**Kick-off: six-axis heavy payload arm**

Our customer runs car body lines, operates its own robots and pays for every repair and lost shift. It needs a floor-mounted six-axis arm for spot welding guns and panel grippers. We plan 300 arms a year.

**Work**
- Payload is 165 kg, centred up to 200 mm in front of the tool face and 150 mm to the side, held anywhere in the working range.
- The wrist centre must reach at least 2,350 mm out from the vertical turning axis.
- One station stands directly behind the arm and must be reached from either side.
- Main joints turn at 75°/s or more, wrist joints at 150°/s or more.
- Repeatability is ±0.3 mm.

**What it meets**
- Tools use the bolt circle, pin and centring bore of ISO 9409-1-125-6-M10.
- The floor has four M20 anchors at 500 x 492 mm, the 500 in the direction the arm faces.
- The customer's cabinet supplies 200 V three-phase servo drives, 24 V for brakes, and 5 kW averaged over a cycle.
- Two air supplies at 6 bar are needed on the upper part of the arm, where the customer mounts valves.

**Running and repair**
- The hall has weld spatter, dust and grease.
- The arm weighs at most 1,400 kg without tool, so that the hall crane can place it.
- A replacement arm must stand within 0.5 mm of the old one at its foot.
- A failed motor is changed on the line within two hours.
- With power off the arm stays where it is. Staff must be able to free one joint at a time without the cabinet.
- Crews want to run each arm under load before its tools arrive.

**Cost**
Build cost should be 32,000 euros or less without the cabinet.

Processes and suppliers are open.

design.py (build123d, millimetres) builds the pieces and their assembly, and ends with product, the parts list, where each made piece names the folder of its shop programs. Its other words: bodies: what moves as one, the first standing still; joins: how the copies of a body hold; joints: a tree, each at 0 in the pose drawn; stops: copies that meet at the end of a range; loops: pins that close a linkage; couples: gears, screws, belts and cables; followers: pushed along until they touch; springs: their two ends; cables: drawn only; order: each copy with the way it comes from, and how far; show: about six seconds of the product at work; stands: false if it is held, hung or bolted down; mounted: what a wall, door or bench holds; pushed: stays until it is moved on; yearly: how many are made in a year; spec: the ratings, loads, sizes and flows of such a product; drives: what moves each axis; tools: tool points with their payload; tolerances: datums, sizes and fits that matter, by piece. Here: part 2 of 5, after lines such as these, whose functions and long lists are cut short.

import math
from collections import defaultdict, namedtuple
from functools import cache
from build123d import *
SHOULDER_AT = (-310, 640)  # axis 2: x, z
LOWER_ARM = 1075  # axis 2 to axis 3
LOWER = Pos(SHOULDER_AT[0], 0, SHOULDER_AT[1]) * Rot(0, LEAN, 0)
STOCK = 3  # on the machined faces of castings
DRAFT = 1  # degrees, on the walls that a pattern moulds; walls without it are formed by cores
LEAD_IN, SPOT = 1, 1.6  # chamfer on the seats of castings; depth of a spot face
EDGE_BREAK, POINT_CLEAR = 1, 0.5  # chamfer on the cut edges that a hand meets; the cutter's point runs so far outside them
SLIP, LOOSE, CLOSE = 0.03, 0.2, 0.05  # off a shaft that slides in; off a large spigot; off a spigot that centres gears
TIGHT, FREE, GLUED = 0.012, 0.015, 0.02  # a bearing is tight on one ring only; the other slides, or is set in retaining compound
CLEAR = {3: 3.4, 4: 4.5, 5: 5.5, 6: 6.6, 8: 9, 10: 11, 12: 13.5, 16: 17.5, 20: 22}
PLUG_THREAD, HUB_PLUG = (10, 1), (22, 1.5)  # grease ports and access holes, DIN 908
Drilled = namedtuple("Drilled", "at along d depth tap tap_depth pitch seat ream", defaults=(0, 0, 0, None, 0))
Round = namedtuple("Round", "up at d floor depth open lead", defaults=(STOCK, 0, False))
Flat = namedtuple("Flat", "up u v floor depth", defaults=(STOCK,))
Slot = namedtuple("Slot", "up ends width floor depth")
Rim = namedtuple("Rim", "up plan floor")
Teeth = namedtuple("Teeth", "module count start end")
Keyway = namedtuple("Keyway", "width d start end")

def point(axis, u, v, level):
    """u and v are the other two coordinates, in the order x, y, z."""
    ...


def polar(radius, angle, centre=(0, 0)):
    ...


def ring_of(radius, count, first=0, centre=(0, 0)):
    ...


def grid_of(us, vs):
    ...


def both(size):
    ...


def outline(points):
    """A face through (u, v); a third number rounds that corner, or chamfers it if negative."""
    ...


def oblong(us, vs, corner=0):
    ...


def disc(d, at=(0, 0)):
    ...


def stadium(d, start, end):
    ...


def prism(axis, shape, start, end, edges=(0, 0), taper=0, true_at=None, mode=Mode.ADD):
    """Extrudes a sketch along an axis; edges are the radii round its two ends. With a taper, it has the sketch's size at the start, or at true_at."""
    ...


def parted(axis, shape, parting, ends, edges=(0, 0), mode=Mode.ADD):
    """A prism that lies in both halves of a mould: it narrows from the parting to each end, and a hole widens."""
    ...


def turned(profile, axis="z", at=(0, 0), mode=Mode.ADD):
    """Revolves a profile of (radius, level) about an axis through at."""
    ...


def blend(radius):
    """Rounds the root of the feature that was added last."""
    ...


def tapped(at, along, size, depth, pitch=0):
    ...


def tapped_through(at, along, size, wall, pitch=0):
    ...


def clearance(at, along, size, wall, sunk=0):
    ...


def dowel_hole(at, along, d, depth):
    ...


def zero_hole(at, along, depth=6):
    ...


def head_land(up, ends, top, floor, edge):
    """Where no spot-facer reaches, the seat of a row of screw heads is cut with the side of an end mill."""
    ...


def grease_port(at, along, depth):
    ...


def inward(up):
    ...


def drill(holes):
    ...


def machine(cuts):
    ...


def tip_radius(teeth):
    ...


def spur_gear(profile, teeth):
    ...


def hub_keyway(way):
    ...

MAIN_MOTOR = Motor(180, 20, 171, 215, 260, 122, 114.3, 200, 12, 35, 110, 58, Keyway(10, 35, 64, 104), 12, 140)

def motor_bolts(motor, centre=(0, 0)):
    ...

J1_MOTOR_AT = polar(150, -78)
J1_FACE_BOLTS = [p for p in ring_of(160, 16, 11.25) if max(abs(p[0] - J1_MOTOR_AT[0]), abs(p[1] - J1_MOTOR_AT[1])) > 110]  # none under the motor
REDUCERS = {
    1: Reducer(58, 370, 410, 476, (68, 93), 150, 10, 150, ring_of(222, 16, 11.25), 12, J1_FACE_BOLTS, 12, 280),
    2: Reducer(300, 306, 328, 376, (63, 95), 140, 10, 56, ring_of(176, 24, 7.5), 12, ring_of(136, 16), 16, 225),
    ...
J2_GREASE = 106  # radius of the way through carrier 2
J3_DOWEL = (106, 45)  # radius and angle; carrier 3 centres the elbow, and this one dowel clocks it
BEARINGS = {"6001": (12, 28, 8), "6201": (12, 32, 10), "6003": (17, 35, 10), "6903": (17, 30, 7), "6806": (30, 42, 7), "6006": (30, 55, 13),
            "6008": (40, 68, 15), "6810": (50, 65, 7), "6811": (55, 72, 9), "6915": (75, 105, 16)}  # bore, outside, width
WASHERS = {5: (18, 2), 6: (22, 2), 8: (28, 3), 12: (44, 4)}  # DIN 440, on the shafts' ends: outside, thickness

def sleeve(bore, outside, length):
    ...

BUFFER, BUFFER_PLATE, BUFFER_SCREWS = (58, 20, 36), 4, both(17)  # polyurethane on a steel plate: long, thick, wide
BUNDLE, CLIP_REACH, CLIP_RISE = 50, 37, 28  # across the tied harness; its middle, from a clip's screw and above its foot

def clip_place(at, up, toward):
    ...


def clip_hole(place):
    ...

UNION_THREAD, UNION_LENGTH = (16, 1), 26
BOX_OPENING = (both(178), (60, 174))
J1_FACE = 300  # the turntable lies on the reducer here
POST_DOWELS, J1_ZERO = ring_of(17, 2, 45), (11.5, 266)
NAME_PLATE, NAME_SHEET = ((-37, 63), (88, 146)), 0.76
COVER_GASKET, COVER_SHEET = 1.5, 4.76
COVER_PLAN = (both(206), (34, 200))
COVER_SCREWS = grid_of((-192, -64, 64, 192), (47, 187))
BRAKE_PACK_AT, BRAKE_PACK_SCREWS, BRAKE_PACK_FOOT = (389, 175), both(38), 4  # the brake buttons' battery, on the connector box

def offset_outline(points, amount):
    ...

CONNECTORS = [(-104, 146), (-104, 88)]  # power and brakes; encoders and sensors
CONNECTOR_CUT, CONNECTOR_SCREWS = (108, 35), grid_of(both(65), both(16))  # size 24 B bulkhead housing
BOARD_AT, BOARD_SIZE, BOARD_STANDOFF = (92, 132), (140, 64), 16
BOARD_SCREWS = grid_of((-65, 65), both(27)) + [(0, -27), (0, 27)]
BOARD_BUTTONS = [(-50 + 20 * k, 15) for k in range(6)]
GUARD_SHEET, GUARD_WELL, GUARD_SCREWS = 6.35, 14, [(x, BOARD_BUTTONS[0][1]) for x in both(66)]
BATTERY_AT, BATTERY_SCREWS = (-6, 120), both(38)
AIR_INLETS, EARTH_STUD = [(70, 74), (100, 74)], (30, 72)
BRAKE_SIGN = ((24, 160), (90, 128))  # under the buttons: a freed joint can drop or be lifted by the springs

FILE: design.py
CONNECTOR_PLATE_HOLES = [
    *[tapped_through((y + u, z + v, COVER_SHEET), inward("+z"), 4, COVER_SHEET) for y, z in CONNECTORS for u, v in CONNECTOR_SCREWS],
    *[tapped_through((BATTERY_AT[0], BATTERY_AT[1] + v, COVER_SHEET), inward("+z"), 4, COVER_SHEET) for v in BATTERY_SCREWS],
    *[Drilled((BOARD_AT[0] + u, BOARD_AT[1] + v, COVER_SHEET), inward("+z"), 4.2, 6) for u, v in BOARD_SCREWS],
    *[tapped_through((BOARD_AT[0] + u, BOARD_AT[1] + v, COVER_SHEET), inward("+z"), 4, COVER_SHEET) for u, v in GUARD_SCREWS],
    tapped_through((*EARTH_STUD, COVER_SHEET), inward("+z"), 5, COVER_SHEET),
]


def connector_plate_blank():
    with BuildSketch() as blank:
        add(oblong(*COVER_PLAN, 8))
        with Locations(*COVER_SCREWS):
            Circle(CLEAR[6] / 2, mode=Mode.SUBTRACT)
        with Locations(*CONNECTORS):
            RectangleRounded(*CONNECTOR_CUT, 3, mode=Mode.SUBTRACT)
        with Locations(*[(BOARD_AT[0] + u, BOARD_AT[1] + v) for u, v in BOARD_BUTTONS]):
            Circle(3.5, mode=Mode.SUBTRACT)  # for the caps over the brake buttons
        with Locations(*AIR_INLETS):
            Circle(UNION_THREAD[0] / 2 + 0.25, mode=Mode.SUBTRACT)
    return blank.sketch


def make_connector_plate():
    with BuildPart() as plate:
        extrude(connector_plate_blank(), amount=COVER_SHEET)
        chamfer(plate.faces().sort_by(Axis.Z)[-1].outer_wire().edges(), EDGE_BREAK)
        drill(CONNECTOR_PLATE_HOLES)
    return plate.part


GUARD_HOLES = [clearance((*at, GUARD_SHEET), inward("+z"), 4, GUARD_SHEET) for at in GUARD_SCREWS]


def button_guard_blank():
    (_, level), reach = GUARD_SCREWS[0], GUARD_SCREWS[1][0] + 8
    with BuildSketch() as blank:
        add(oblong(both(reach), (level - 14, level + 14), 6))
        with Locations(*BOARD_BUTTONS):
            Circle(GUARD_WELL / 2, mode=Mode.SUBTRACT)
    return blank.sketch


def make_button_guard():
    """Each brake button lies in a well that only a fingertip enters."""
    with BuildPart() as guard:
        extrude(button_guard_blank(), amount=GUARD_SHEET)
        drill(GUARD_HOLES)
    return guard.part


def make_connector_gasket():
    with BuildPart() as gasket:
        with BuildSketch():
            add(oblong(*COVER_PLAN, 8))
            add(oblong(*BOX_OPENING, 14), mode=Mode.SUBTRACT)
            with Locations(*COVER_SCREWS):
                Circle(CLEAR[6] / 2, mode=Mode.SUBTRACT)
        extrude(amount=COVER_GASKET)
    return gasket.part


def make_brake_board():
    with BuildPart() as board:
        with BuildSketch():
            RectangleRounded(*BOARD_SIZE, 2)
            with Locations(*BOARD_SCREWS):
                Circle(1.6, mode=Mode.SUBTRACT)
        extrude(amount=1.6)
    return board.part


def make_heavy_connector():
    with BuildPart() as housing:
        prism("z", oblong(both(70), both(21.5), 4), 0, 4)
        prism("z", oblong(both(59), both(20), 5), 4, 28, (0, 1.5))
        prism("z", oblong(both(52), both(17), 3), -16, 0)
        prism("z", oblong(both(55), both(16), 3), 14, 28, mode=Mode.SUBTRACT)
        for at in grid_of(range(-44, 45, 11), both(7)):
            prism("z", disc(3.2, at), 4, 14, mode=Mode.SUBTRACT)
        for at in CONNECTOR_SCREWS:
            prism("z", disc(CLEAR[4], at), 0, 4, mode=Mode.SUBTRACT)
    return housing.part


def make_battery():
    with BuildPart() as pack:
        prism("z", oblong(both(44), both(9), 3), 0, 4)
        prism("z", oblong(both(31), both(15), 4), 0, 20, (0, 3))
        for x in BATTERY_SCREWS:
            prism("z", disc(CLEAR[4], (x, 0)), 0, 4, mode=Mode.SUBTRACT)
    return pack.part


def make_brake_pack():
    """Its housing is sealed, and a seal under its foot surrounds the lead."""
    with BuildPart() as pack:
        prism("z", oblong(both(46), both(12), 4), 0, BRAKE_PACK_FOOT)
        prism("z", oblong(both(31), both(30), 5), 0, 42, (0, 3))
        for x in BRAKE_PACK_SCREWS:
            prism("z", disc(CLEAR[5], (x, 0)), 0, BRAKE_PACK_FOOT, mode=Mode.SUBTRACT)
    return pack.part


def make_brake_sign():
    with BuildPart() as plate:
        prism("z", oblong(*BRAKE_SIGN, 3), 0, NAME_SHEET)
    return plate.part


def make_board_screw():
    with BuildPart() as screw:
        turned([(0, -6), (1.5, -6, -0.35), (1.5, 0), (2.8, 0), (2.8, 2.4, 1.3), (0, 2.4)])
        prism("z", oblong(both(1.4), both(0.35)), 1, 2.4, mode=Mode.SUBTRACT)
        prism("z", oblong(both(0.35), both(1.4)), 1, 2.4, mode=Mode.SUBTRACT)
    return screw.part


# ---------------------------------------------------------------- turntable
# One casting with the shoulder and cheeks would not go on the shop's machines, so they are bolted to it
DECK, SKIRT, SKIRT_R, DRUM_R = 375, 280, 286, 250
DOG = ((-261, -238), both(18), 250)  # under the skirt, for the stop lever
CAST_FEET = [polar(262, angle) for angle in both(45)]  # it stands on these and the dog while its top is machined; then they are milled off
SHOULDER_SEAT = 358
SHOULDER_FOOT = ((-394, -142), (-152, 128))
SHOULDER_BOLTS = grid_of((-345, -272, -230, -190), (-126, 104))
PEDESTAL_TOP, PEDESTAL_PLATE = 468, 192
PEDESTAL_PLAN = (*[(c - PEDESTAL_PLATE / 2, c + PEDESTAL_PLATE / 2) for c in J1_MOTOR_AT], 16)
CHEEK_PADS = [((80, 236), (-6, 72), 8), ((-156, 226), (352, 392), 8)]
BALANCER_Y = 215
INNER_CHEEK_BOLTS = [(x, 14) for x in (100, 132, 190, 220)]
OUTER_CHEEK_BOLTS = [(x, 372) for x in (-130, -55, 40, 125, 200)]
SHOULDER_DOWELS, INNER_CHEEK_DOWELS, OUTER_CHEEK_DOWELS = [(-308, 104), (-251, -100)], [(116, 30), (205, 30)], [(-31, 372), (103, 372)]
DOWEL_LENGTH, DOWEL_HOLD = 40, 18
SHELF_CLIPS = [clip_place((x, 287, DECK - STOCK), "+z", (0, 1, 0)) for x in (185, -60)]
SLEEVE_SCREWS = ring_of(57.5, 4, 45)
J1_BOLT_SEAT = 340
CENTRE_TEETH, J1_PINION_TEETH = Teeth(3, 76, 316, 340), Teeth(3, 24, 126, 154)
CABLE_SLEEVE_D = 100
PEDESTAL_PORT = grease_port((J1_MOTOR_AT[0] - 4, J1_MOTOR_AT[1] - 73, 392), inward("-y"), 34)


def turntable_casting():
    deck = DECK - STOCK
    with BuildPart() as table:
        turned([(0, SKIRT), (SKIRT_R, SKIRT, 5), (SKIRT_R, SKIRT + 18, 8), (DRUM_R + 2, SKIRT + 26, 12), (DRUM_R, deck, 5), (0, deck)])
        with BuildPart() as nose:  # its underside is a cone that clears the post and the sensor bracket
            prism("z", oblong((-366, -100), (SHOULDER_FOOT[1][0] + 6, SHOULDER_FOOT[1][1] - 2), 14), SKIRT + 10, deck)
            turned([(0, 0), (420, 0), (420, 350), (SKIRT_R - 14, SKIRT + 16), (0, SKIRT + 16)], mode=Mode.SUBTRACT)
        add(nose.part)
        prism("z", outline([(-160, 100), (-160, 394, 12), (230, 394, 12), (230, 60)]), deck - 20, deck)  # shelf for the outer cheek
        blend(3)
        for x in (-95, -10, 82, 163):
            prism("x", outline([(170, deck - 5), (170, SKIRT + 18), (232, SKIRT + 18), (385, deck - 24), (385, deck - 5)]), x - 7, x + 7)
        prism("z", oblong((-420, -134), (-260, 136)), SHOULDER_SEAT + STOCK, DECK + 10, mode=Mode.SUBTRACT)
        for shape in (disc(130), *[oblong(*pad) for pad in CHEEK_PADS]):
            prism("z", shape, deck - 2, DECK + STOCK)
        turned([(0, deck - 5), (73, deck - 5), (67, deck + 6, 8), (67, PEDESTAL_TOP - 26, 8), (78, PEDESTAL_TOP - 16), (0, PEDESTAL_TOP - 16)], at=J1_MOTOR_AT)
        blend(6)
        x, y = J1_MOTOR_AT
        prism("z", oblong(*PEDESTAL_PLAN), PEDESTAL_TOP - 22, PEDESTAL_TOP + STOCK, (4, 0))
        blend(6)
        prism("z", disc(147), PEDESTAL_TOP - 30, PEDESTAL_TOP + 5, mode=Mode.SUBTRACT)  # the cable sleeve passes here
        prism("y", oblong((x - 20, x + 12), (deck - 4, 408), 8), y - 73, y - 55, (3, 0))
        blend(6)
        prism("z", outline([polar(230, 60), polar(350, 60), polar(350, 120), polar(230, 120)]) - disc(468), SKIRT - 1, SKIRT + 10, mode=Mode.SUBTRACT)  # the zone sensor sees this gap
        for plan in (oblong(*DOG[:2], 3), *[disc(28, at) for at in CAST_FEET]):
            prism("z", plan, SKIRT + 2, DOG[2], taper=DRAFT, true_at=DOG[2])
        # under it: room for the reducer, its centre gear and the pinion, and a lightening groove
        turned([(0, SKIRT - 1), (236, SKIRT - 1), (233, 334, 10), (199, 334, 10), (197, J1_FACE - 8), (182, J1_FACE - 8), (182, J1_FACE - STOCK), (128, J1_FACE - STOCK),
                (126, 346, 5), (CABLE_SLEEVE_D / 2 - STOCK, 346), (CABLE_SLEEVE_D / 2 - STOCK, DECK + 5), (0, DECK + 5)], mode=Mode.SUBTRACT)
        turned([(0, 309), (43, 309, 4), (43, 380), (MAIN_MOTOR.spigot / 2 - STOCK, 400), (MAIN_MOTOR.spigot / 2 - STOCK, PEDESTAL_TOP + 5), (0, PEDESTAL_TOP + 5)],
               at=J1_MOTOR_AT, mode=Mode.SUBTRACT)
    return table.part


def motor_seat(up, at, level, motor, face):
    """The face for a motor's flange and the bore for its spigot."""
    rise = 1 if up[0] == "+" else -1
    return [Round(up, at, face, level, open=motor.spigot - 2 * STOCK), Round(up, at, motor.spigot, level - 8 * rise, 8, motor.spigot - 2 * STOCK, True)]


TURNTABLE_CUTS = [
    Round("-z", (0, 0), REDUCERS[1].carrier, J1_FACE, 8, 250, True),
    *[Round("-z", at, 32, SKIRT, SKIRT - DOG[2]) for at in CAST_FEET],
    Flat("+z", (-378, -134), (-222, 136), SHOULDER_SEAT),
    Round("+z", (0, 0), 132, DECK, open=CABLE_SLEEVE_D - 2 * STOCK),
    Round("-z", (0, 0), CABLE_SLEEVE_D, DECK + STOCK + 1, DECK + STOCK + 1 - 346, CABLE_SLEEVE_D - 2 * STOCK, True),
    Flat("+z", (74, 244), (-12, 78), DECK),
    Flat("+z", (-164, 234), (344, 400), DECK),
    *motor_seat("+z", J1_MOTOR_AT, PEDESTAL_TOP, MAIN_MOTOR, 268),
    Rim("+z", oblong(*PEDESTAL_PLAN), PEDESTAL_TOP), *[Rim("+z", oblong(*pad), DECK) for pad in CHEEK_PADS],
]


def deck_level(x, y):
    return SHOULDER_SEAT if x < -145 and y < 125 else DECK


TURNTABLE_HOLES = [
    *[clearance((x, y, deck_level(x, y)), inward("+z"), 12, deck_level(x, y) - J1_FACE, deck_level(x, y) - J1_BOLT_SEAT) for x, y in J1_FACE_BOLTS],
    *[tapped((*at, SHOULDER_SEAT), inward("+z"), 16, 38) for at in SHOULDER_BOLTS],
    *[tapped((*at, DECK), inward("+z"), 12, 19) for at in INNER_CHEEK_BOLTS],
    *[tapped((*at, DECK), inward("+z"), 6, 13) for at in SLEEVE_SCREWS],
    *[tapped_through((*at, PEDESTAL_TOP), inward("+z"), 12, 22) for at in motor_bolts(MAIN_MOTOR, J1_MOTOR_AT)],
    PEDESTAL_PORT, zero_hole((DOG[0][0], *J1_ZERO), inward("-x")),
    *[dowel_hole((*at, SHOULDER_SEAT), inward("+z"), 16, DOWEL_HOLD) for at in SHOULDER_DOWELS],
    *[dowel_hole((*at, DECK), inward("+z"), 12, DOWEL_HOLD) for at in INNER_CHEEK_DOWELS],
    *[dowel_hole((*at, DECK), inward("+z"), 12, 23) for at in OUTER_CHEEK_DOWELS],
    *map(clip_hole, SHELF_CLIPS),
    *[clearance((*at, DECK - STOCK - 20), inward("-z"), 12, 23, SPOT) for at in OUTER_CHEEK_BOLTS],
]


def make_turntable():
    with BuildPart() as table:
        add(turntable_casting())
        machine(TURNTABLE_CUTS)
        drill(TURNTABLE_HOLES)
    return table.part


# Gearing of axis 1
CENTRE_SCREWS, CENTRE_BORE = ring_of(68, 8, 22.5), 120
CENTRE_GEAR = [(CENTRE_BORE / 2, CENTRE_TEETH.start, -1), (tip_radius(CENTRE_TEETH), CENTRE_TEETH.start), (tip_radius(CENTRE_TEETH), CENTRE_TEETH.end),
               (CENTRE_BORE / 2, CENTRE_TEETH.end, -1)]
CENTRE_GEAR_HOLES = [clearance((*at, CENTRE_TEETH.end), inward("+z"), 6, 24, 7) for at in CENTRE_SCREWS]


def make_centre_gear():
    with BuildPart() as gear:
        spur_gear(CENTRE_GEAR, CENTRE_TEETH)
        drill(CENTRE_GEAR_HOLES)
    return gear.part


def pinion_profile(motor, teeth, hub, bearing=None):
    """In the motor's coordinates: it stops on the shaft's collar, its end washer lies in a counterbore, and its nose may hold a bearing."""
    bore, pocket, floor, tip = motor.shaft / 2, WASHERS[motor.end_screw][0] / 2 + 1, motor.reach + 2, tip_radius(teeth)
    inside = [(pocket, teeth.end, -0.5), (pocket, floor), (bore, floor)] if teeth.end > floor else [(bore, floor, -0.5)]
    if bearing:
        seat, depth = housing(bearing, -TIGHT), teeth.end - BEARINGS[bearing][2]
        inside[:1] = [(seat, teeth.end, -0.5), (seat, depth), (pocket - 0.5, depth)]
        inside[3] = (pocket - 0.5, floor)
    return [(bore, motor.collar, -0.5), (hub / 2, motor.collar, -1), (hub / 2, teeth.start), (tip, teeth.start), (tip, teeth.end), *inside]


def pinion_keyway(motor):
    return Keyway(motor.key.width, motor.shaft, motor.collar, motor.reach + 2)


def pinion(motor, teeth, hub, bearing=None):
    with BuildPart() as gear:
        spur_gear(pinion_profile(motor, teeth, hub, bearing), teeth)
        hub_keyway(pinion_keyway(motor))
    return gear.part


J1_PINION = (MAIN_MOTOR, J1_PINION_TEETH, 58)


def make_turn_pinion():
    return pinion(*J1_PINION)


CABLE_SLEEVE = [(45, 215), (49, 215, -1), (49, 310), ((CABLE_SLEEVE_D - LOOSE) / 2, 314), ((CABLE_SLEEVE_D - LOOSE) / 2, DECK), (64, DECK), (64, DECK + 7, -1), (45, DECK + 7, 3)]
CABLE_SLEEVE_HOLES = [clearance((*at, DECK + 7), inward("+z"), 6, 7) for at in SLEEVE_SCREWS]


def make_cable_sleeve():
    with BuildPart() as tube:
        turned(CABLE_SLEEVE)
        drill(CABLE_SLEEVE_HOLES)
    return tube.part


# ---------------------------------------------------------------- shoulder and balancer cheeks
SHOULDER_R, SHOULDER_HALF = 215, 75
DISH_FLOOR, J2_FACE = -40, -5
SHOULDER_FOOT_TOP = 380
SHOULDER_WALL = (10, 40)
J2_RANGE, J3_RANGE, OVERTRAVEL = (-75, 60), (-80, 140), 2  # the pads are met this far past the range
STOP_BLOCK, STOP_RADIUS = (76, 62, 45), 250  # across, radial, high
STOP_ANGLES = (-43, -4)  # of the two blocks on the lower arm, from its line
STOP_Y, STOP_DOWELS, STOP_ZERO = 65, both(17), 34  # the pads' middle; in each block, its dowels and the height of its zero hole
SHOULDER_POCKETS = [[(*corner, 6) for corner in plan] for plan in ([(-372, 396), (-322, 396), (-322, 420), (-392, 432)], [(-296, 396), (-166, 396), (-156, 478), (-225, 438), (-296, 420)])]
CLAMP_AT, CLAMP_SCREWS = (0, 757), both(50)
DISH_PORT = grease_port((SHOULDER_AT[0], DISH_FLOOR, SHOULDER_AT[1] - J2_GREASE), inward("-y"), 40)


def lug_frame(angle, side, radius):
    """About a joint's axis: z leaves the drafted face of the lug that a block meets at this angle."""
    return Rot(0, angle, 0) * Pos(side * (STOP_BLOCK[0] / 2 + BUFFER[1]), 0, radius) * Rot(0, -90 * side, 0) * Rot(-DRAFT, 0, 0)


SHOULDER_LUGS = [Pos(SHOULDER_AT[0], STOP_Y, SHOULDER_AT[1]) * lug_frame(block + limit + side * OVERTRAVEL, side, STOP_RADIUS)
                 for block, limit, side in zip(STOP_ANGLES, J2_RANGE, (-1, 1))]


def lug_point(lug, u, w):
    at = (lug * Pos(u, 0, w)).position
    return (at.X, at.Z)


def pad_holes(lug):
    return [tapped(tuple((lug * Pos(x, 0, 0)).position), tuple(-lug.z_axis.direction), 6, 14) for x in BUFFER_SCREWS]


def shoulder_casting():
    """It is parted at the wall's outer face."""
    (x, z), (front, rear), (parting, back) = SHOULDER_AT, SHOULDER_LUGS, SHOULDER_WALL
    with BuildPart() as shoulder:
        parted("y", oblong(SHOULDER_FOOT[0], (SHOULDER_SEAT - 2 * STOCK, SHOULDER_FOOT_TOP + STOCK), 6), parting, SHOULDER_FOOT[1], (3, 3))
        parted("y", outline([(-388, SHOULDER_FOOT_TOP - 4), (-148, SHOULDER_FOOT_TOP - 4), (-126, 560), (-462, 510), (-408, 420, 40)]), parting, both(68), (6, 6))
        prism("y", outline([(-160, SHOULDER_FOOT_TOP), (-72, SHOULDER_FOOT_TOP), (-72, 490, 40), (60, 490, 10), (60, 778, 8), (-70, 778, 30), (-200, 800)]), parting, back, (0, 3), DRAFT)
        for at, top in ((x, 452), (-158, 500)):
            with BuildPart() as rib:
                prism("y", oblong((at - 8, at + 8), (SHOULDER_FOOT_TOP - 4, top + 4)), -60, -147, taper=DRAFT)
                prism("x", outline([(-150, SHOULDER_FOOT_TOP + 6), (-150, top + 20), (-72 + 20 * 78 / (top - SHOULDER_FOOT_TOP - 6), top + 20)]), at - 9, at + 9, mode=Mode.SUBTRACT)
                fillet([edge for side in (0, -1) for edge in rib.faces().sort_by(Axis.X)[side].edges()], 3)
            add(rib.part)
        prism("y", outline([lug_point(front, 50, 0), (*lug_point(front, -32, 0), 5), (*lug_point(front, -32, -20), 6), (-392, 392), (-360, 470)]), parting, 86, (0, 3), DRAFT, STOP_Y)
        prism("y", outline([lug_point(rear, -50, 0), (*lug_point(rear, 32, 0), 5), (*lug_point(rear, 32, -26), 6), lug_point(rear, -50, -80)]), back - 5, 86, (0, 3), DRAFT, STOP_Y)
        blend(6)
        turned([(0, -SHOULDER_HALF), (SHOULDER_R - 2, -SHOULDER_HALF, 7), (SHOULDER_R, parting), (SHOULDER_R - 2, SHOULDER_HALF, 4), (0, SHOULDER_HALF)], "y", SHOULDER_AT)
        for pocket in SHOULDER_POCKETS:
            prism("y", outline(pocket), 70, -50, taper=DRAFT, mode=Mode.SUBTRACT)
        # the dish for the motor, and the recess for the reducer
        bore, pilot, floor = MAIN_MOTOR.spigot / 2 - STOCK, REDUCERS[2].carrier / 2 - STOCK, DISH_FLOOR - STOCK
        turned([(0, -SHOULDER_HALF - 14), (201, -SHOULDER_HALF - 14), (192, floor - 9, 16), (166, floor - 9, 4), (160, floor), (bore, floor), (bore, J2_FACE + STOCK), (pilot, J2_FACE + STOCK),
                (pilot, J2_FACE + 8), (165, J2_FACE + 8, 3), (167, J2_FACE - 26, 8), (192, J2_FACE - 26, 10), (195, SHOULDER_HALF + 14), (0, SHOULDER_HALF + 14)], "y", SHOULDER_AT, Mode.SUBTRACT)
    return shoulder.part


def shoulder_sole():
    """The foot's outline; its ends fall away from the parting."""
    (front, rear), (near, far), parting, slope = *SHOULDER_FOOT, SHOULDER_WALL[0], math.tan(math.radians(DRAFT))
    ends = [[(x + way * slope * abs(y - parting), y, 3) for y in (near, parting, far)] for x, way in ((front, 1), (rear, -1))]
    return outline(ends[1] + ends[0][::-1])


SHOULDER_CUTS = [
    Round("+y", SHOULDER_AT, REDUCERS[2].carrier, J2_FACE, 8, MAIN_MOTOR.spigot - 2 * STOCK, True),
    *motor_seat("-y", SHOULDER_AT, DISH_FLOOR, MAIN_MOTOR, 316),
    Flat("-z", (SHOULDER_FOOT[0][0] - 8, SHOULDER_FOOT[0][1] + 8), (SHOULDER_FOOT[1][0] - 8, SHOULDER_FOOT[1][1] + 8), SHOULDER_SEAT, 2 * STOCK),
    Rim("-z", shoulder_sole(), SHOULDER_SEAT),
    *[head_land(way, ends, SHOULDER_FOOT_TOP, floor, edge) for way, ends, floor, edge in (
        ("+y", (-368, -167), 90, SHOULDER_FOOT[1][1]), ("-y", (-368, -322), -112, SHOULDER_FOOT[1][0]), ("-y", (-295, -167), -112, SHOULDER_FOOT[1][0]))],
]
J2_FACE_BOLTS = [(SHOULDER_AT[0] + u, SHOULDER_AT[1] + v) for u, v in REDUCERS[2].face_bolts]
DISH_DRAINS = [Drilled((x, DISH_FLOOR - STOCK - 9, z), inward("-y"), 8, 28) for x, z in ring_of(174, 6, 30, SHOULDER_AT)]  # they also take the fixture's screws
SHOULDER_HOLES = [
    *[clearance((x, DISH_FLOOR, z), inward("-y"), 16, J2_FACE - DISH_FLOOR, 5) for x, z in J2_FACE_BOLTS],
    *[tapped((x, DISH_FLOOR, z), inward("-y"), 12, 23) for x, z in motor_bolts(MAIN_MOTOR, SHOULDER_AT)],
    *[clearance((*at, SHOULDER_FOOT_TOP - SPOT), inward("+z"), 16, SHOULDER_FOOT_TOP - SHOULDER_SEAT) for at in SHOULDER_BOLTS],
    *[tapped((CLAMP_AT[0] + u, SHOULDER_WALL[0], CLAMP_AT[1]), inward("-y"), 6, 14) for u in CLAMP_SCREWS],
    *[tapped((-58, SHOULDER_WALL[0], z), inward("-y"), 10, 16) for z in (520, 700)],
    *[dowel_hole((*at, SHOULDER_SEAT), inward("-z"), 16, SHOULDER_FOOT_TOP - SHOULDER_SEAT) for at in SHOULDER_DOWELS],
    *DISH_DRAINS,
    *[hole for lug in SHOULDER_LUGS for hole in pad_holes(lug)],
    zero_hole(point("y", *polar(SHOULDER_R, 90 - STOP_ANGLES[1], SHOULDER_AT), J2_FACE + REDUCERS[2].flange[1] - STOP_ZERO), point("y", *polar(-1, 90 - STOP_ANGLES[1]), 0), 8),
    DISH_PORT,
]


def make_shoulder():
    with BuildPart() as shoulder:
        add(shoulder_casting())
        machine(SHOULDER_CUTS)
        drill(SHOULDER_HOLES)
    return shoulder.part


TRUNNION_AT, TRUNNION_BORE, TRUNNION_SPAN = (300, SHOULDER_AT[1] - 15), 44, 175  # span: balancer's middle to each cheek's outer face
INNER_FACE, OUTER_FACE = BALANCER_Y - TRUNNION_SPAN, BALANCER_Y + TRUNNION_SPAN
CHEEK = 32
INNER_PARTING, OUTER_PARTING = INNER_FACE + CHEEK / 2, OUTER_FACE - CHEEK / 2
CHEEK_FOOT_TOP, OUTER_FOOT = DECK + 22, (OUTER_FACE - CHEEK - 4, OUTER_FACE)
TIE_SCREWS = [(318, 706), (318, 738)]
INNER_CHEEK_PLAN = [(66, DECK + 4), (236, DECK + 4), (240, 505, 60), (366, 590, 50), (366, 680, 30), (336, 700), (336, 756, 8), (296, 756, 8), (262, 712, 30), (66, 730, 10)]
OUTER_CHEEK_PLAN = [(-158, DECK + 4), (228, DECK + 4), (425, 612, 60), (372, 700, 50), (262, 736, 70), (-100, 550, 60), (-158, 480, 40)]
TRUNNION_SCREWS = ring_of(31, 4, 45)
TRUNNION_BOSS = 84


def inner_cheek_casting():
    with BuildPart() as cheek:
        parted("y", outline(INNER_CHEEK_PLAN), INNER_PARTING, (INNER_FACE + 2, INNER_FACE + CHEEK - 2), (4, 4))
        parted("y", oblong((82, 234), (DECK - STOCK, CHEEK_FOOT_TOP + 1), 5), INNER_PARTING, (-4, INNER_FACE + CHEEK + 2), (3, 3))
        parted("y", disc(TRUNNION_BOSS, TRUNNION_AT), INNER_PARTING, (INNER_FACE - STOCK, INNER_FACE + CHEEK))
        prism("y", disc(34, (219, 541)), INNER_FACE + 6, INNER_FACE - 6, (0, 3), DRAFT)
        blend(3)
        parted("y", disc(TRUNNION_BORE - 2 * STOCK, TRUNNION_AT), INNER_PARTING, (INNER_FACE - 9, INNER_FACE + CHEEK), mode=Mode.SUBTRACT)
    return cheek.part


def outer_cheek_casting():
    inner = OUTER_FACE - CHEEK
    with BuildPart() as cheek:
        parted("y", outline(OUTER_CHEEK_PLAN), OUTER_PARTING, (inner + 2, OUTER_FACE - 2), (2, 12))
        prism("y", offset_outline(OUTER_CHEEK_PLAN, -28), inner, OUTER_PARTING, (0, 5), DRAFT, mode=Mode.SUBTRACT)
        parted("y", oblong((-154, 224), (DECK - STOCK, DECK + 36), 5), OUTER_PARTING, OUTER_FOOT, (3, 3))
        parted("y", disc(TRUNNION_BOSS, TRUNNION_AT), OUTER_PARTING, (inner, OUTER_FACE + STOCK))
        parted("y", disc(TRUNNION_BORE - 2 * STOCK, TRUNNION_AT), OUTER_PARTING, (inner, OUTER_FACE + 9), mode=Mode.SUBTRACT)
    return cheek.part


def trunnion_seat(up, face):
    rise = 1 if up[0] == "+" else -1
    return [Round(up, TRUNNION_AT, 90, face, open=TRUNNION_BORE - 2 * STOCK), Round(up, TRUNNION_AT, TRUNNION_BORE, face - rise * (CHEEK + 1), CHEEK + 1, TRUNNION_BORE - 2 * STOCK, True),
            Rim(up, disc(TRUNNION_BOSS, TRUNNION_AT), face)]


def trunnion_threads(up, face):
    return [tapped((TRUNNION_AT[0] + u, face, TRUNNION_AT[1] + v), inward(up), 8, 15) for u, v in TRUNNION_SCREWS]


INNER_CHEEK_CUTS = [*trunnion_seat("-y", INNER_FACE), Flat("-z", (74, 242), (-12, 80), DECK), head_land("-y", (74, 242), CHEEK_FOOT_TOP, 25, -4)]

OUTER_CHEEK_CUTS = [*trunnion_seat("+y", OUTER_FACE), Flat("-z", (-162, 232), (346, 398), DECK)]
INNER_CHEEK_HOLES = [
    *[tapped_through((x, INNER_FACE + 2, z), inward("-y"), 6, CHEEK - 4) for x, z in TIE_SCREWS],
    tapped_through((219, INNER_FACE - 6, 541), inward("-y"), 10, CHEEK + 4),
    *[tapped_through((x, INNER_FACE + 2, 690), inward("-y"), 10, CHEEK - 4) for x in (100, 236)],  # for the fixture's screws
    *[clearance((*at, CHEEK_FOOT_TOP - SPOT), inward("+z"), 12, CHEEK_FOOT_TOP - DECK) for at in INNER_CHEEK_BOLTS],
    *[dowel_hole((*at, DECK), inward("-z"), 12, CHEEK_FOOT_TOP - DECK) for at in INNER_CHEEK_DOWELS],
    *trunnion_threads("-y", INNER_FACE),
]
OUTER_CHEEK_HOLES = [
    *[tapped_through((x, OUTER_FACE - 2, z), inward("+y"), 10, 14) for x, z in ((-80, 470), (190, 470), (200, 640))],  # for dress-pack brackets
    *[tapped((*at, DECK), inward("-z"), 12, 22) for at in OUTER_CHEEK_BOLTS],
    *[dowel_hole((*at, DECK), inward("-z"), 12, DOWEL_HOLD) for at in OUTER_CHEEK_DOWELS],
    *trunnion_threads("+y", OUTER_FACE),
]


def make_inner_cheek():
    with BuildPart() as cheek:
        add(inner_cheek_casting())
        machine(INNER_CHEEK_CUTS)
        drill(INNER_CHEEK_HOLES)
    return cheek.part


def make_outer_cheek():
    with BuildPart() as cheek:
        add(outer_cheek_casting())
        machine(OUTER_CHEEK_CUTS)
        drill(OUTER_CHEEK_HOLES)
    return cheek.part


CLAMP_SHEET, CLAMP_BEND, CLAMP_WIDTH = 2.28, 3, 36
CLAMP_INSIDE, CLAMP_DEPTH, CLAMP_SPAN = 64, 56, 124


def make_harness_clamp():
    """A hat section; its feet lie on z = 0."""
    t, inner, outer = CLAMP_SHEET, CLAMP_BEND, CLAMP_BEND + CLAMP_SHEET
    half = [(CLAMP_SPAN / 2, 0), (CLAMP_INSIDE / 2, 0, outer), (CLAMP_INSIDE / 2, CLAMP_DEPTH, inner)]
    back = [(CLAMP_INSIDE / 2 + t, CLAMP_DEPTH + t, outer), (CLAMP_INSIDE / 2 + t, t, inner), (CLAMP_SPAN / 2, t)]
    other = [(-u, *rest) for u, *rest in reversed(back + half)]
    with BuildPart() as clamp:
        prism("y", outline(back + half + other), -CLAMP_WIDTH / 2, CLAMP_WIDTH / 2)
        for x in CLAMP_SCREWS:
            prism("z", disc(CLEAR[6], (x, 0)), 0, t, mode=Mode.SUBTRACT)
    return clamp.part


LINER_LENGTH, LINER_SQUEEZE = 20, 1


def make_clamp_liner():
    """Slit, to open round the harness"""
    with BuildPart() as liner:
        with BuildSketch():
            add(oblong(both(CLAMP_INSIDE / 2), (0, CLAMP_DEPTH + LINER_SQUEEZE), CLAMP_BEND + 1))
            add(disc(BUNDLE, (0, CLIP_RISE)), mode=Mode.SUBTRACT)
            add(oblong((0, CLAMP_INSIDE), (CLIP_RISE - 1, CLIP_RISE + 1)), mode=Mode.SUBTRACT)
        extrude(amount=LINER_LENGTH)
    return liner.part


TIE_SHEET = 4.76


def make_tie_plate():
    with BuildPart() as plate:
        with BuildSketch():
            add(oblong((304, 396), (692, 752), 6))
            with Locations(*TIE_SCREWS):
                Circle(CLEAR[6] / 2, mode=Mode.SUBTRACT)
            with Locations(*grid_of((347, 383), (708, 736))):
                SlotOverall(12, 5, rotation=90, mode=Mode.SUBTRACT)  # for the ties
        extrude(amount=TIE_SHEET)
    return plate.part


# ---------------------------------------------------------------- lower arm (axis 2 is the origin, z runs up the arm)
J3_FACE = 195
J2_SEAT, J3_SEAT = J2_FACE + REDUCERS[2].flange[1], J3_FACE + REDUCERS[3].flange[1]
HUB_R, HUB_BACK, TOP_HUB_R, TOP_HUB_BACK = 188, 265, 164, 362
ARM_WALL, ARM_CORNER, ARM_DRAFT, HUB_WALL = 12, 26, 1.5, 13
ARM_ROWS = [  # z, front, back, inner side, outer side
    (40, -168, 166, 95, 259), (140, -163, 128, 95, 257), (240, -158, 90, 95, 250), (340, -160, 68, 97, 246), (440, -164, 58, 114, 252), (540, -167, 57, 152, 274),
    (640, -169, 64, 208, 312), (740, -170, 76, 255, 345), (840, -167, 95, 277, 357), (940, -159, 121, 280, 358), (1040, -146, 144, 280, 357)]
LUG_ARM, LUG_R, LUG_GAP, LUG_EAR = 240, 46, 48, 26  # the balancer's fork
# The gap stays as cast. The pin's shoulder and a collar bush place the ball, each from the machined outside of its ear.
EYE_PIN, ROD_END_WIDTH, EYE_BORE, EYE_PLAY = 25, 31, 32, 0.15
EYE_FACE = BALANCER_Y - LUG_GAP / 2 - LUG_EAR
EYE_PIN_SCREWS, EYE_BOSS = [(LUG_ARM, z) for z in both(28)], 80
HARNESS_SLOTS, HARNESS_SLOT = [(-30, 40, 128), (-106, 812, 894)], 56  # place and ends; width
ARM_CLIPS = [clip_place((HARNESS_SLOTS[0][0] + CLIP_REACH, HUB_BACK, -24), "+y", (-1, 0, 0)),
             clip_place((-25, TOP_HUB_BACK, LOWER_ARM - 90), "+y", point("y", *polar(1, 155), 0))]
ELBOW_STOP, J3_STOP_SEAT = (-173, 284), 268  # angle and radius of the block that ends axis 3 both ways, about that axis; its seat
J3_ZERO = (-14, -226)  # about that axis
STOP_SCREWS, STOP_MARGIN, STOP_POSITION = both(20), 3, 0.02  # the seat's margin round each block; the zone in which a block's dowel hole lies
STOP_PLACES = [Rot(0, angle, 0) * Pos(0, J2_SEAT, STOP_RADIUS) * Rot(90, 0, 0) for angle in STOP_ANGLES] + [
    Pos(0, 0, LOWER_ARM) * Rot(0, ELBOW_STOP[0], 0) * Pos(0, J3_STOP_SEAT, ELBOW_STOP[1]) * Rot(90, 0, 0)]
ARM_PORTS = [grease_port((x, back, z), inward("+y"), depth) for x, z, back, depth in
             ((0, -120, HUB_BACK, 104), (110, -40, HUB_BACK, 104), (-80, LOWER_ARM, TOP_HUB_BACK, 28), (80, LOWER_ARM, TOP_HUB_BACK, 28))]
DRAW_PORTS = [Drilled((0, back, z), inward("+y"), HUB_PLUG[0] - HUB_PLUG[1], depth, HUB_PLUG[0], 17, HUB_PLUG[1]) for z, back, depth in
              ((0, HUB_BACK, 114), (LOWER_ARM, TOP_HUB_BACK, 28))]  # the draw screws of motors 2 and 3 go in here


def arm_shank(rows, wall):
    """Its flanks fall away from the parting, x = 0."""
    slope, sections = math.tan(math.radians(ARM_DRAFT)), []
    for z, front, back, inner, outer in rows:
        flanks = [[(x, y + way * slope * abs(x), *[ARM_CORNER - wall] * bool(x)) for x in (front + wall, 0, back - wall)] for y, way in ((inner + wall, 1), (outer - wall, -1))]
        sections.append(Plane.XY.offset(z) * outline(flanks[0] + flanks[1][::-1]))
    with BuildPart() as shank:
        loft(sections)
    return shank.part


def stop_seat(place, margin):
    half = (STOP_BLOCK[0] / 2 + margin, STOP_BLOCK[1] / 2 + margin)
    corners = [(place * Pos(u * half[0], v * half[1], 0)).position for u, v in ((-1, -1), (1, -1), (1, 1), (-1, 1))]
    return [(p.X, p.Z, 8) for p in corners]


def lower_arm_casting():
    top = (0, LOWER_ARM)
    with BuildPart() as room:
        add(arm_shank(ARM_ROWS, ARM_WALL))
        turned([(0, J2_SEAT + 76), (HUB_R - 15, J2_SEAT + 76, 10), (HUB_R - 15, HUB_BACK - HUB_WALL, 22), (0, HUB_BACK - HUB_WALL)], "y")
        prism("y", disc(2 * HUB_R), 0, J2_SEAT + 75, mode=Mode.SUBTRACT)
        prism("y", disc(2 * TOP_HUB_R, top), 0, 400, mode=Mode.SUBTRACT)
        for port in ARM_PORTS[:2]:  # the grease passes through these posts
            prism("y", disc(30, (port.at[0], port.at[2])), 0, 400, mode=Mode.SUBTRACT)
        prism("y", disc(38), 0, 400, mode=Mode.SUBTRACT)
        for place in STOP_PLACES[:2]:
            prism("y", outline(stop_seat(place, -2)), 0, place.position.Y + 30, mode=Mode.SUBTRACT)
        prism("y", disc(140, (STOP_PLACES[2].position.X, STOP_PLACES[2].position.Z)), 0, J3_STOP_SEAT + 30, mode=Mode.SUBTRACT)
    with BuildPart() as arm:
        add(arm_shank(ARM_ROWS, 0))
        turned([(0, J2_SEAT - STOCK), (HUB_R, J2_SEAT - STOCK), (HUB_R - 2, HUB_BACK, 32), (0, HUB_BACK)], "y")
        turned([(0, J3_SEAT - STOCK), (TOP_HUB_R, J3_SEAT - STOCK), (TOP_HUB_R - 1, TOP_HUB_BACK, 26), (0, TOP_HUB_BACK)], "y", top)
        blend(8)
        fork = outline([(95, -150), (LUG_ARM + 1.7 * LUG_R, 0, LUG_R), (95, 150)])
        for side in both(1):
            prism("y", fork, BALANCER_Y + side * LUG_GAP / 2, BALANCER_Y + side * (LUG_GAP / 2 + LUG_EAR - (side > 0)), (0, 4))
        prism("y", disc(EYE_BOSS, (LUG_ARM, 0)), HUB_BACK - 10, HUB_BACK + STOCK)
        prism("y", disc(48, (LUG_ARM, 0)), EYE_FACE - STOCK, EYE_FACE + 10)
        prism("y", disc(EYE_BORE - 2 * STOCK, (LUG_ARM, 0)), EYE_FACE - STOCK, HUB_BACK + STOCK, mode=Mode.SUBTRACT)
        for place in STOP_PLACES:
            prism("y", outline(stop_seat(place, STOP_MARGIN)), place.position.Y - STOCK, place.position.Y + 32)
        prism("y", outline([polar(170, 148), polar(230, 141), polar(230, 125), polar(170, 112)]), J2_SEAT + 3, J2_SEAT + 30)  # root of the front stop's ear
        prism("y", oblong((18, 66), (306, 384), 8), J2_SEAT + 2, J2_SEAT + 30, (2, 0))  # pad for a dress-pack bracket
        add(room.part, mode=Mode.SUBTRACT)
        for unit, seat, at in ((REDUCERS[2], J2_SEAT, (0, 0)), (REDUCERS[3], J3_SEAT, top)):
            r = unit.body / 2
            turned([(0, seat - 5), (r - STOCK, seat - 5), (r - STOCK, seat + 18), (r + 2, seat + 18), (r + 2, seat + 50), (r - 12, seat + 62), (0, seat + 62)], "y", at, Mode.SUBTRACT)
        for port in ARM_PORTS[:2]:
            prism("y", disc(16, (port.at[0], port.at[2])), J2_SEAT + 60, J2_SEAT + 74, mode=Mode.SUBTRACT)
        for (x, low, high), start in zip(HARNESS_SLOTS, (HUB_BACK - 30, TOP_HUB_BACK - 35)):
            prism("y", stadium(HARNESS_SLOT, (x, low), (x, high)), start, 400, mode=Mode.SUBTRACT)
    return arm.part


LOWER_ARM_CUTS = [
    *[cut for unit, seat, at, r in ((REDUCERS[2], J2_SEAT, (0, 0), HUB_R), (REDUCERS[3], J3_SEAT, (0, LOWER_ARM), TOP_HUB_R)) for cut in (
        Round("-y", at, 2 * r + 4, seat, open=unit.body - 2 * STOCK), Round("-y", at, unit.body, seat + 19, 19, unit.body - 2 * STOCK, True), Rim("-y", disc(2 * r, at), seat))],
    *[Round("-y", (place.position.X, place.position.Z), 108, place.position.Y, STOCK + 15 * (place is STOP_PLACES[2])) for place in STOP_PLACES],
    *[Rim("-y", outline(stop_seat(place, STOP_MARGIN)), J2_SEAT) for place in STOP_PLACES[:2]], Rim("+y", disc(EYE_BOSS, (LUG_ARM, 0)), HUB_BACK),
    Round("+y", (LUG_ARM, 0), 86, HUB_BACK, open=EYE_BORE - 2 * STOCK), Round("-y", (LUG_ARM, 0), 54, EYE_FACE, open=EYE_BORE - 2 * STOCK),
    *[Round(way, (LUG_ARM, 0), EYE_BORE, face + side * (LUG_EAR + 2), LUG_EAR + 2, EYE_BORE - 2 * STOCK, True) for way, face, side in (("+y", HUB_BACK, -1), ("-y", EYE_FACE, 1))],
]
LOWER_ARM_HOLES = [
    *ARM_PORTS,
    *[tapped((x, J2_SEAT, z), inward("-y"), 12, 26) for x, z in REDUCERS[2].case_bolts],
    *[tapped((x, J3_SEAT, LOWER_ARM + z), inward("-y"), 10, 20) for x, z in REDUCERS[3].case_bolts],
    *[tapped(tuple((place * Pos(x, 0, 0)).position), inward("-y"), 12, 20) for place in STOP_PLACES for x in STOP_SCREWS],
    *[dowel_hole(tuple((place * Pos(0, y, 0)).position), inward("-y"), 16, DOWEL_HOLD) for place in STOP_PLACES for y in STOP_DOWELS],
    *DRAW_PORTS, zero_hole((J3_ZERO[0], J3_SEAT, LOWER_ARM + J3_ZERO[1]), inward("-y"), 10),
    *[tapped((x, HUB_BACK, z), inward("+y"), 8, 15) for x, z in EYE_PIN_SCREWS],
    tapped_through(tuple(ARM_CLIPS[0].position), inward("+y"), 6, HUB_WALL), clip_hole(ARM_CLIPS[1]),
]


def make_lower_arm():
    with BuildPart() as arm:
        add(lower_arm_casting())
        machine(LOWER_ARM_CUTS)
        drill(LOWER_ARM_HOLES)
    return arm.part


STOP_BLOCK_SUNK = 22
STOP_BLOCK_HOLES = [clearance((x, 0, STOP_BLOCK[2]), inward("+z"), 12, STOP_BLOCK[2], STOP_BLOCK_SUNK) for x in STOP_SCREWS]
STOP_BLOCK_PINS = [*[dowel_hole((0, y, 0), inward("-z"), 16, DOWEL_LENGTH - DOWEL_HOLD - 1) for y in STOP_DOWELS], zero_hole((0, STOP_BLOCK[1] / 2, STOP_ZERO), inward("+y"), STOP_BLOCK[1])]


@cache
def make_stop_block():
    with BuildPart() as block:
        prism("z", oblong(both(STOP_BLOCK[0] / 2), both(STOP_BLOCK[1] / 2), 4), 0, STOP_BLOCK[2])
        drill(STOP_BLOCK_HOLES + STOP_BLOCK_PINS)
    return block.part


EYE_PIN_LENGTH, EYE_STEP = LUG_GAP + 2 * LUG_EAR, LUG_EAR + (LUG_GAP - ROD_END_WIDTH) / 2 - EYE_PLAY
EYE_PIN_SEATS = ((EYE_PIN - SLIP) / 2, (EYE_BORE - CLOSE) / 2)
EYE_PIN_PROFILE = [(0, -EYE_PIN_LENGTH), (EYE_PIN_SEATS[0], -EYE_PIN_LENGTH, -1), (EYE_PIN_SEATS[0], -EYE_STEP), (EYE_PIN_SEATS[1], -EYE_STEP, -0.5), (EYE_PIN_SEATS[1], 0),
                   (39, 0), (39, 9, -1), (0, 9)]
EYE_PIN_HOLES = [clearance((0, y, 9), inward("+z"), 8, 9) for _, y in EYE_PIN_SCREWS]


def make_eye_pin():
    with BuildPart() as part:
        turned(EYE_PIN_PROFILE)
        drill(EYE_PIN_HOLES)
    return part.part


EYE_SPACER = [(EYE_PIN / 2 + 0.03, -4), (20, -4, -0.5), (20, 0), (EYE_BORE / 2 + 0.025, 0), (EYE_BORE / 2 + 0.025, EYE_STEP, -0.8), (EYE_PIN / 2 + 0.03, EYE_STEP, -0.5)]


def make_eye_spacer():
    with BuildPart() as bush:
        turned(EYE_SPACER)
    return bush.part


# ---------------------------------------------------------------- balancer (the trunnions are the origin, z points at the lower arm)
# Four springs pull the rod in with 11 kN upright and 29 kN, 6,900 N m, at full stretch. Each is centred on a step at both ends, 5 mm clear of the next.
# They are ground, preset and shot-peened, and sized to EN 13906-1: none can buckle, the shear stress goes up to half the wire's strength, and 34 mm or more is left between the coils.
SHELL_R, SHELL_BORE, SHELL_BACK, SHELL_MOUTH, SHELL_BOSS = 132, 120, -250, 258, 138
SHELL_LIP = SHELL_R + 10
CAP_SCREWS, CAP_THICK, CAP_SPIGOT = ring_of(131, 8, 22.5), 15, 5
ROD_D, GUIDE_D, ROD_NOSE, ROD_SHOULDER, PISTON_THICK = 40, 20, 58, 578, 18  # the rod's lengths run from the eye
EYE_AT = (LOWER * Pos(LUG_ARM, BALANCER_Y, 0)).position
TRUNNION = Vector(TRUNNION_AT[0], BALANCER_Y, TRUNNION_AT[1])
EYE_REACH = (EYE_AT - TRUNNION).length
BALANCER = Plane(TRUNNION, x_dir=Vector(0, 1, 0).cross(EYE_AT - TRUNNION), z_dir=EYE_AT - TRUNNION).location
ROD = BALANCER * Pos(0, 0, EYE_REACH)
SPRING_LENGTH, SPRING_STEP = SHELL_MOUTH - CAP_SPIGOT - EYE_REACH + ROD_SHOULDER, 6
Spring = namedtuple("Spring", "outer wire coils free step")
NEST = OUTER_SPRING, MIDDLE_SPRING, INNER_SPRING, CORE_SPRING = (  # wound left and right in turn
    Spring(230, 21, 7, 620, 0), Spring(178, 17, 8.5, 585, 1), Spring(134, 13, 11.25, 570, 2), Spring(98, 10, 14, 460, 3))
SPRING_STEPS = [corner for own in NEST for r in [own.outer / 2 - own.wire - 1] for corner in ((r, own.step * SPRING_STEP), (r, (own.step + 1) * SPRING_STEP, -1))]
GUIDE_END, BUSH_SEAT = 62, 44


def balancer_shell_casting():
    with BuildPart() as shell:
        turned([(0, SHELL_BACK - 6), (46, SHELL_BACK - 6, 3), (50, SHELL_BACK), (SHELL_R, SHELL_BACK, 42), (SHELL_R, SHELL_MOUTH - 44, 10), (SHELL_LIP, SHELL_MOUTH - 32, 6),
                (SHELL_LIP, SHELL_MOUTH + STOCK), (0, SHELL_MOUTH + STOCK)])
        parted("y", disc(88), 0, both(SHELL_BOSS + STOCK), (2, 2))
        blend(4)
        prism("y", disc(BUSH_SEAT - 2 * STOCK), -SHELL_BOSS - STOCK, SHELL_BOSS + STOCK, mode=Mode.SUBTRACT)
        turned([(0, SHELL_BACK + 20), (24, SHELL_BACK + 20), (30, SHELL_BACK + 14), (SHELL_BORE, SHELL_BACK + 14, 28), (SHELL_BORE, SHELL_MOUTH + 5), (0, SHELL_MOUTH + 5)], mode=Mode.SUBTRACT)
    return shell.part


SHELL_PILOT = 2 * SHELL_BORE + 4
VENTS = [tapped_through((x, 0, SHELL_BACK), inward("-z"), 12, 14, 1.5) for x in both(70)]  # in place of the breathers, two screws here push the piston off, so that the eye pin goes in and out unloaded
SHELL_CUTS = [Round("+z", (0, 0), 2 * SHELL_R + 24, SHELL_MOUTH), Round("+z", (0, 0), SHELL_PILOT, SHELL_MOUTH - 8, 8, lead=True),
              *[cut for side, way in ((-1, "-y"), (1, "+y")) for cut in (Round(way, (0, 0), 88, side * SHELL_BOSS, open=BUSH_SEAT - 2 * STOCK),
                                                                         Round(way, (0, 0), BUSH_SEAT, side * (SHELL_BOSS - 24), 24, BUSH_SEAT - 2 * STOCK, True))]]
SHELL_HOLES = [
    *[tapped((*at, SHELL_MOUTH), inward("+z"), 10, 18) for at in CAP_SCREWS],
    Drilled((0, 0, SHELL_BACK - 6), inward("-z"), 19.5, 30, ream=GUIDE_D - 0.03),
    *VENTS,
]


def make_balancer_shell():
    with BuildPart() as shell:
        add(balancer_shell_casting())
        machine(SHELL_CUTS + [Rim("+z", disc(2 * SHELL_LIP), SHELL_MOUTH)])
        drill(SHELL_HOLES)
    return shell.part


CAP_HUB = -CAP_SPIGOT - SPRING_STEPS[-1][1]
BALANCER_CAP = [(22, CAP_HUB, -0.5), *[(r, -CAP_SPIGOT - z, *edge) for r, z, *edge in reversed(SPRING_STEPS)], ((SHELL_PILOT - 0.1) / 2, -CAP_SPIGOT, -1), ((SHELL_PILOT - 0.1) / 2, 0),
                (SHELL_LIP, 0, -EDGE_BREAK), (SHELL_LIP, CAP_THICK, -2), (36, CAP_THICK), (36, 24, -2), (22, 24, -0.5)]
BALANCER_CAP_HOLES = [clearance((*at, CAP_THICK), inward("+z"), 10, CAP_THICK) for at in CAP_SCREWS]


def make_balancer_cap():
    with BuildPart() as cap:
        turned(BALANCER_CAP)
        drill(BALANCER_CAP_HOLES)
    return cap.part


ROD_TAIL = ROD_SHOULDER + PISTON_THICK
PISTON_THREAD, PISTON_HUB, EYE_THREAD, EYE_THREAD_DEPTH = (36, 2), SPRING_STEPS[-1][1], (24, 2), 42
PISTON_SEAT, PISTON_R = PISTON_HUB - ROD_SHOULDER, SHELL_BORE - 4
BALANCER_ROD = [(11.5, -ROD_TAIL, -0.5), (18, -ROD_TAIL, -1.5), (18, PISTON_SEAT - 5), (16.4, PISTON_SEAT - 5), (16.4, PISTON_SEAT), ((ROD_D - 0.04) / 2, PISTON_SEAT, -1),
                ((ROD_D - 0.04) / 2, -ROD_NOSE, -1), (12, -ROD_NOSE), (12, -ROD_NOSE - EYE_THREAD_DEPTH), (11, -ROD_NOSE - EYE_THREAD_DEPTH), (11, 20 - ROD_TAIL), (11.5, 20 - ROD_TAIL)]
PISTON = [(18, -PISTON_THICK), (PISTON_R, -PISTON_THICK, -14), (PISTON_R, 0, -0.5), *SPRING_STEPS, (18, PISTON_HUB)]
PISTON_HOLES = [Drilled((x, 0, -PISTON_THICK), inward("-z"), 8, PISTON_THICK + PISTON_HUB + 2) for x in both(28)]  # for the pin spanner; they let the air through


def make_balancer_rod():
    with BuildPart() as rod:
        turned(BALANCER_ROD)
    return rod.part


def make_piston():
    with BuildPart() as piston:
        turned(PISTON)
        drill(PISTON_HOLES)
    return piston.part


GUIDE_LENGTH = GUIDE_END - SHELL_BACK + 6
GUIDE_R = (GUIDE_D + 0.02) / 2  # 0.05 tight in the shell
GUIDE_ROD = [(0, 0), (GUIDE_R, 0, -1), (GUIDE_R, GUIDE_LENGTH, -1), (0, GUIDE_LENGTH)]


def make_guide_rod():
    with BuildPart() as rod:
        turned(GUIDE_ROD)
    return rod.part


def fitted_length(spring):
    return SPRING_LENGTH - 2 * spring.step * SPRING_STEP


def coil(spring):
    return sleeve(spring.outer - 2 * spring.wire, spring.outer, fitted_length(spring))


def make_outer_spring():
    return coil(OUTER_SPRING)


def make_middle_spring():
    return coil(MIDDLE_SPRING)


def make_inner_spring():
    return coil(INNER_SPRING)


def make_core_spring():
    return coil(CORE_SPRING)


TRUNNION_SHOULDER = SHELL_BOSS + 2.4 - TRUNNION_SPAN  # just off the bush's collar; the cheek's outer face is z = 0
TRUNNION_SEATS = ((40 - SLIP) / 2, (TRUNNION_BORE - SLIP) / 2)
TRUNNION_PIN = [(0, TRUNNION_SHOULDER - 18), (TRUNNION_SEATS[0], TRUNNION_SHOULDER - 18, -1), (TRUNNION_SEATS[0], TRUNNION_SHOULDER), (TRUNNION_SEATS[1], TRUNNION_SHOULDER, -0.5),
                (TRUNNION_SEATS[1], 0), (40, 0), (40, 9, -1), (0, 9)]
TRUNNION_PIN_HOLES = [clearance((*at, 9), inward("+z"), 8, 9) for at in TRUNNION_SCREWS]


@cache
def make_trunnion_pin():
    with BuildPart() as part:
        turned(TRUNNION_PIN)
        drill(TRUNNION_PIN_HOLES)
    return part.part


# ---------------------------------------------------------------- elbow (axis 3 is the origin, the forearm points to -x)
# One casting would not go on the shop's machines, so the side plate is bolted to the gearbox
ELBOW_HALF, ELBOW_PLATE_BACK = 146, 174
MOTOR_PLATE, GEARBOX_FRONT = 143, 290  # ahead of axis 3
J3_MOTOR_FACE = 50
ELBOW_BOLTS = grid_of((-238, -176), (-70, 0, 70, 136))
ELBOW_DOWELS = [(-207, z) for z in (-70, 136)]
CLIP_EAR = polar(207, 65)
ELBOW_CLIPS = [clip_place(point("y", *CLIP_EAR, ELBOW_PLATE_BACK), "+y", point("y", *polar(1, 245), 0)), clip_place((139, ELBOW_PLATE_BACK, -85), "+y", (1, 0, 0))]
ELBOW_HORN = [(-392, 160, 10), (-396, 62, 14), (-345, 38)]
ELBOW_PLATE_PLAN = [(-288, -112, 14), (-140, -208, 40), (-62, -218), (-36, -244, 6), (20, -238, 6), (36, -208), (120, -170, 90), (176, -20, 120), (120, 130, 110), (-60, 190, 80), (-150, 235, 20),
                    (-288, 235, 20), (-288, 160), *ELBOW_HORN, (-322, -4), (-288, -40)]
ELBOW_LUG_TOP = 260
ELBOW_LUGS = [Pos(0, ELBOW_LUG_TOP - BUFFER[2] / 2 - 1, 0) * lug_frame(ELBOW_STOP[0] - limit + side * OVERTRAVEL, side, ELBOW_STOP[1]) for limit, side in zip(J3_RANGE, (1, -1))]
DOWEL_FLOAT, SLOT_DEPTH = 2, DOWEL_LENGTH - DOWEL_HOLD + 1  # the carrier's dowel stands in a radial slot, so that it doesn't fight the pilot
ELBOW_PORT = grease_port((0, J3_MOTOR_FACE + 55, -67), inward("-z"), 20)


def elbow_plate_casting():
    face, half = ELBOW_HALF, MAIN_MOTOR.side / 2
    with BuildPart() as plate:
        prism("y", outline(ELBOW_PLATE_PLAN), face + 1, ELBOW_PLATE_BACK, (0, 6), DRAFT)
        prism("y", oblong((-286, -152), (-100, 160), 10), face - STOCK, face + 5)
        blend(3)
        down, back = ELBOW_LUGS
        prism("y", outline([polar(150, 38), (*lug_point(back, 30, 4), 30), (*lug_point(back, -35, 4), 8), (*lug_point(back, -35, -50), 20), polar(165, 104)]), face + 1, ELBOW_PLATE_BACK, (0, 3), DRAFT)
        prism("y", outline([(-284, 158), (-390, 158, 10), (-393, 65, 12), (-345, 42), (-284, 42)]), ELBOW_PLATE_BACK - 10, 200, (0, 6), DRAFT)
        for lug in (down, back):
            prism("y", outline([(*lug_point(lug, u, w), 4) for u, w in ((-31, 0), (31, 0), (24, -42), (-24, -42))]), face + 1, ELBOW_LUG_TOP, (0, 1), DRAFT, lug.position.Y)
        turned([(0, J3_MOTOR_FACE + 16), (76, J3_MOTOR_FACE + 16), (67, J3_MOTOR_FACE + 28, 8), (67, face - 6, 8), (76, face + 2), (138, face + 2), (146, ELBOW_PLATE_BACK - 2),
                (142, J3_FACE + 8, 4), (0, J3_FACE + 8)], "y")
        blend(5)
        prism("y", oblong(both(half), both(half), 15), J3_MOTOR_FACE - STOCK, J3_MOTOR_FACE + 22, (0, 4))
        blend(5)
        bore, pilot = MAIN_MOTOR.spigot / 2 - STOCK, REDUCERS[3].carrier / 2 - STOCK
        turned([(0, 0), (bore, 0), (bore, J3_FACE + STOCK), (pilot, J3_FACE + STOCK), (pilot, J3_FACE + 9), (0, J3_FACE + 9)], "y", mode=Mode.SUBTRACT)
    return plate.part


ELBOW_PLATE_CUTS = [
    Round("+y", (0, 0), REDUCERS[3].carrier, J3_FACE, 8, MAIN_MOTOR.spigot - 2 * STOCK, True),
    Slot("+y", [polar(J3_DOWEL[0] + shift, -J3_DOWEL[1]) for shift in both(DOWEL_FLOAT)], 16 + SLIP, J3_FACE - SLOT_DEPTH, SLOT_DEPTH),
    *motor_seat("-y", (0, 0), J3_MOTOR_FACE, MAIN_MOTOR, 250),
    Flat("-y", (-294, -144), (-108, 168), ELBOW_HALF),
]
ELBOW_SIDE_HOLES = [clearance((x, ELBOW_PLATE_BACK, z), inward("+y"), 16, ELBOW_PLATE_BACK - ELBOW_HALF, SPOT) for x, z in ELBOW_BOLTS]
ELBOW_HUB_HOLES = [clearance((x, ELBOW_HALF + 1, z), inward("-y"), 16, J3_FACE - ELBOW_HALF, SPOT) for x, z in REDUCERS[3].face_bolts]
ELBOW_PLATE_HOLES = [
    *ELBOW_SIDE_HOLES, *ELBOW_HUB_HOLES,
    *[tapped_through((x, J3_MOTOR_FACE, z), inward("-y"), 12, 22) for x, z in motor_bolts(MAIN_MOTOR)],
    *[dowel_hole((x, ELBOW_HALF, z), inward("-y"), 16, ELBOW_PLATE_BACK - ELBOW_HALF) for x, z in ELBOW_DOWELS],
    *map(clip_hole, ELBOW_CLIPS),
    *[hole for lug in ELBOW_LUGS for hole in pad_holes(lug)],
    zero_hole((J3_ZERO[0], ELBOW_HALF + 1, J3_ZERO[1]), inward("-y"), ELBOW_PLATE_BACK - ELBOW_HALF),
    ELBOW_PORT,
]


def make_elbow_plate():
    with BuildPart() as plate:
        add(elbow_plate_casting())
        machine(ELBOW_PLATE_CUTS)
        drill(ELBOW_PLATE_HOLES)
    return plate.part


# The wrist's spur pairs, by axis. Wheels are placed along the forearm, pinions along their motors.
WHEEL_TEETH = {4: Teeth(2, 80, 230, 250), 5: Teeth(2, 70, 198, 216), 6: Teeth(2, 52, 166, 184)}
PINION_TEETH = {k: Teeth(2, count, WHEEL_TEETH[k].start - 1 - MOTOR_PLATE, WHEEL_TEETH[k].end + 1 - MOTOR_PLATE) for k, count in ((4, 30), (5, 40), (6, 36))}
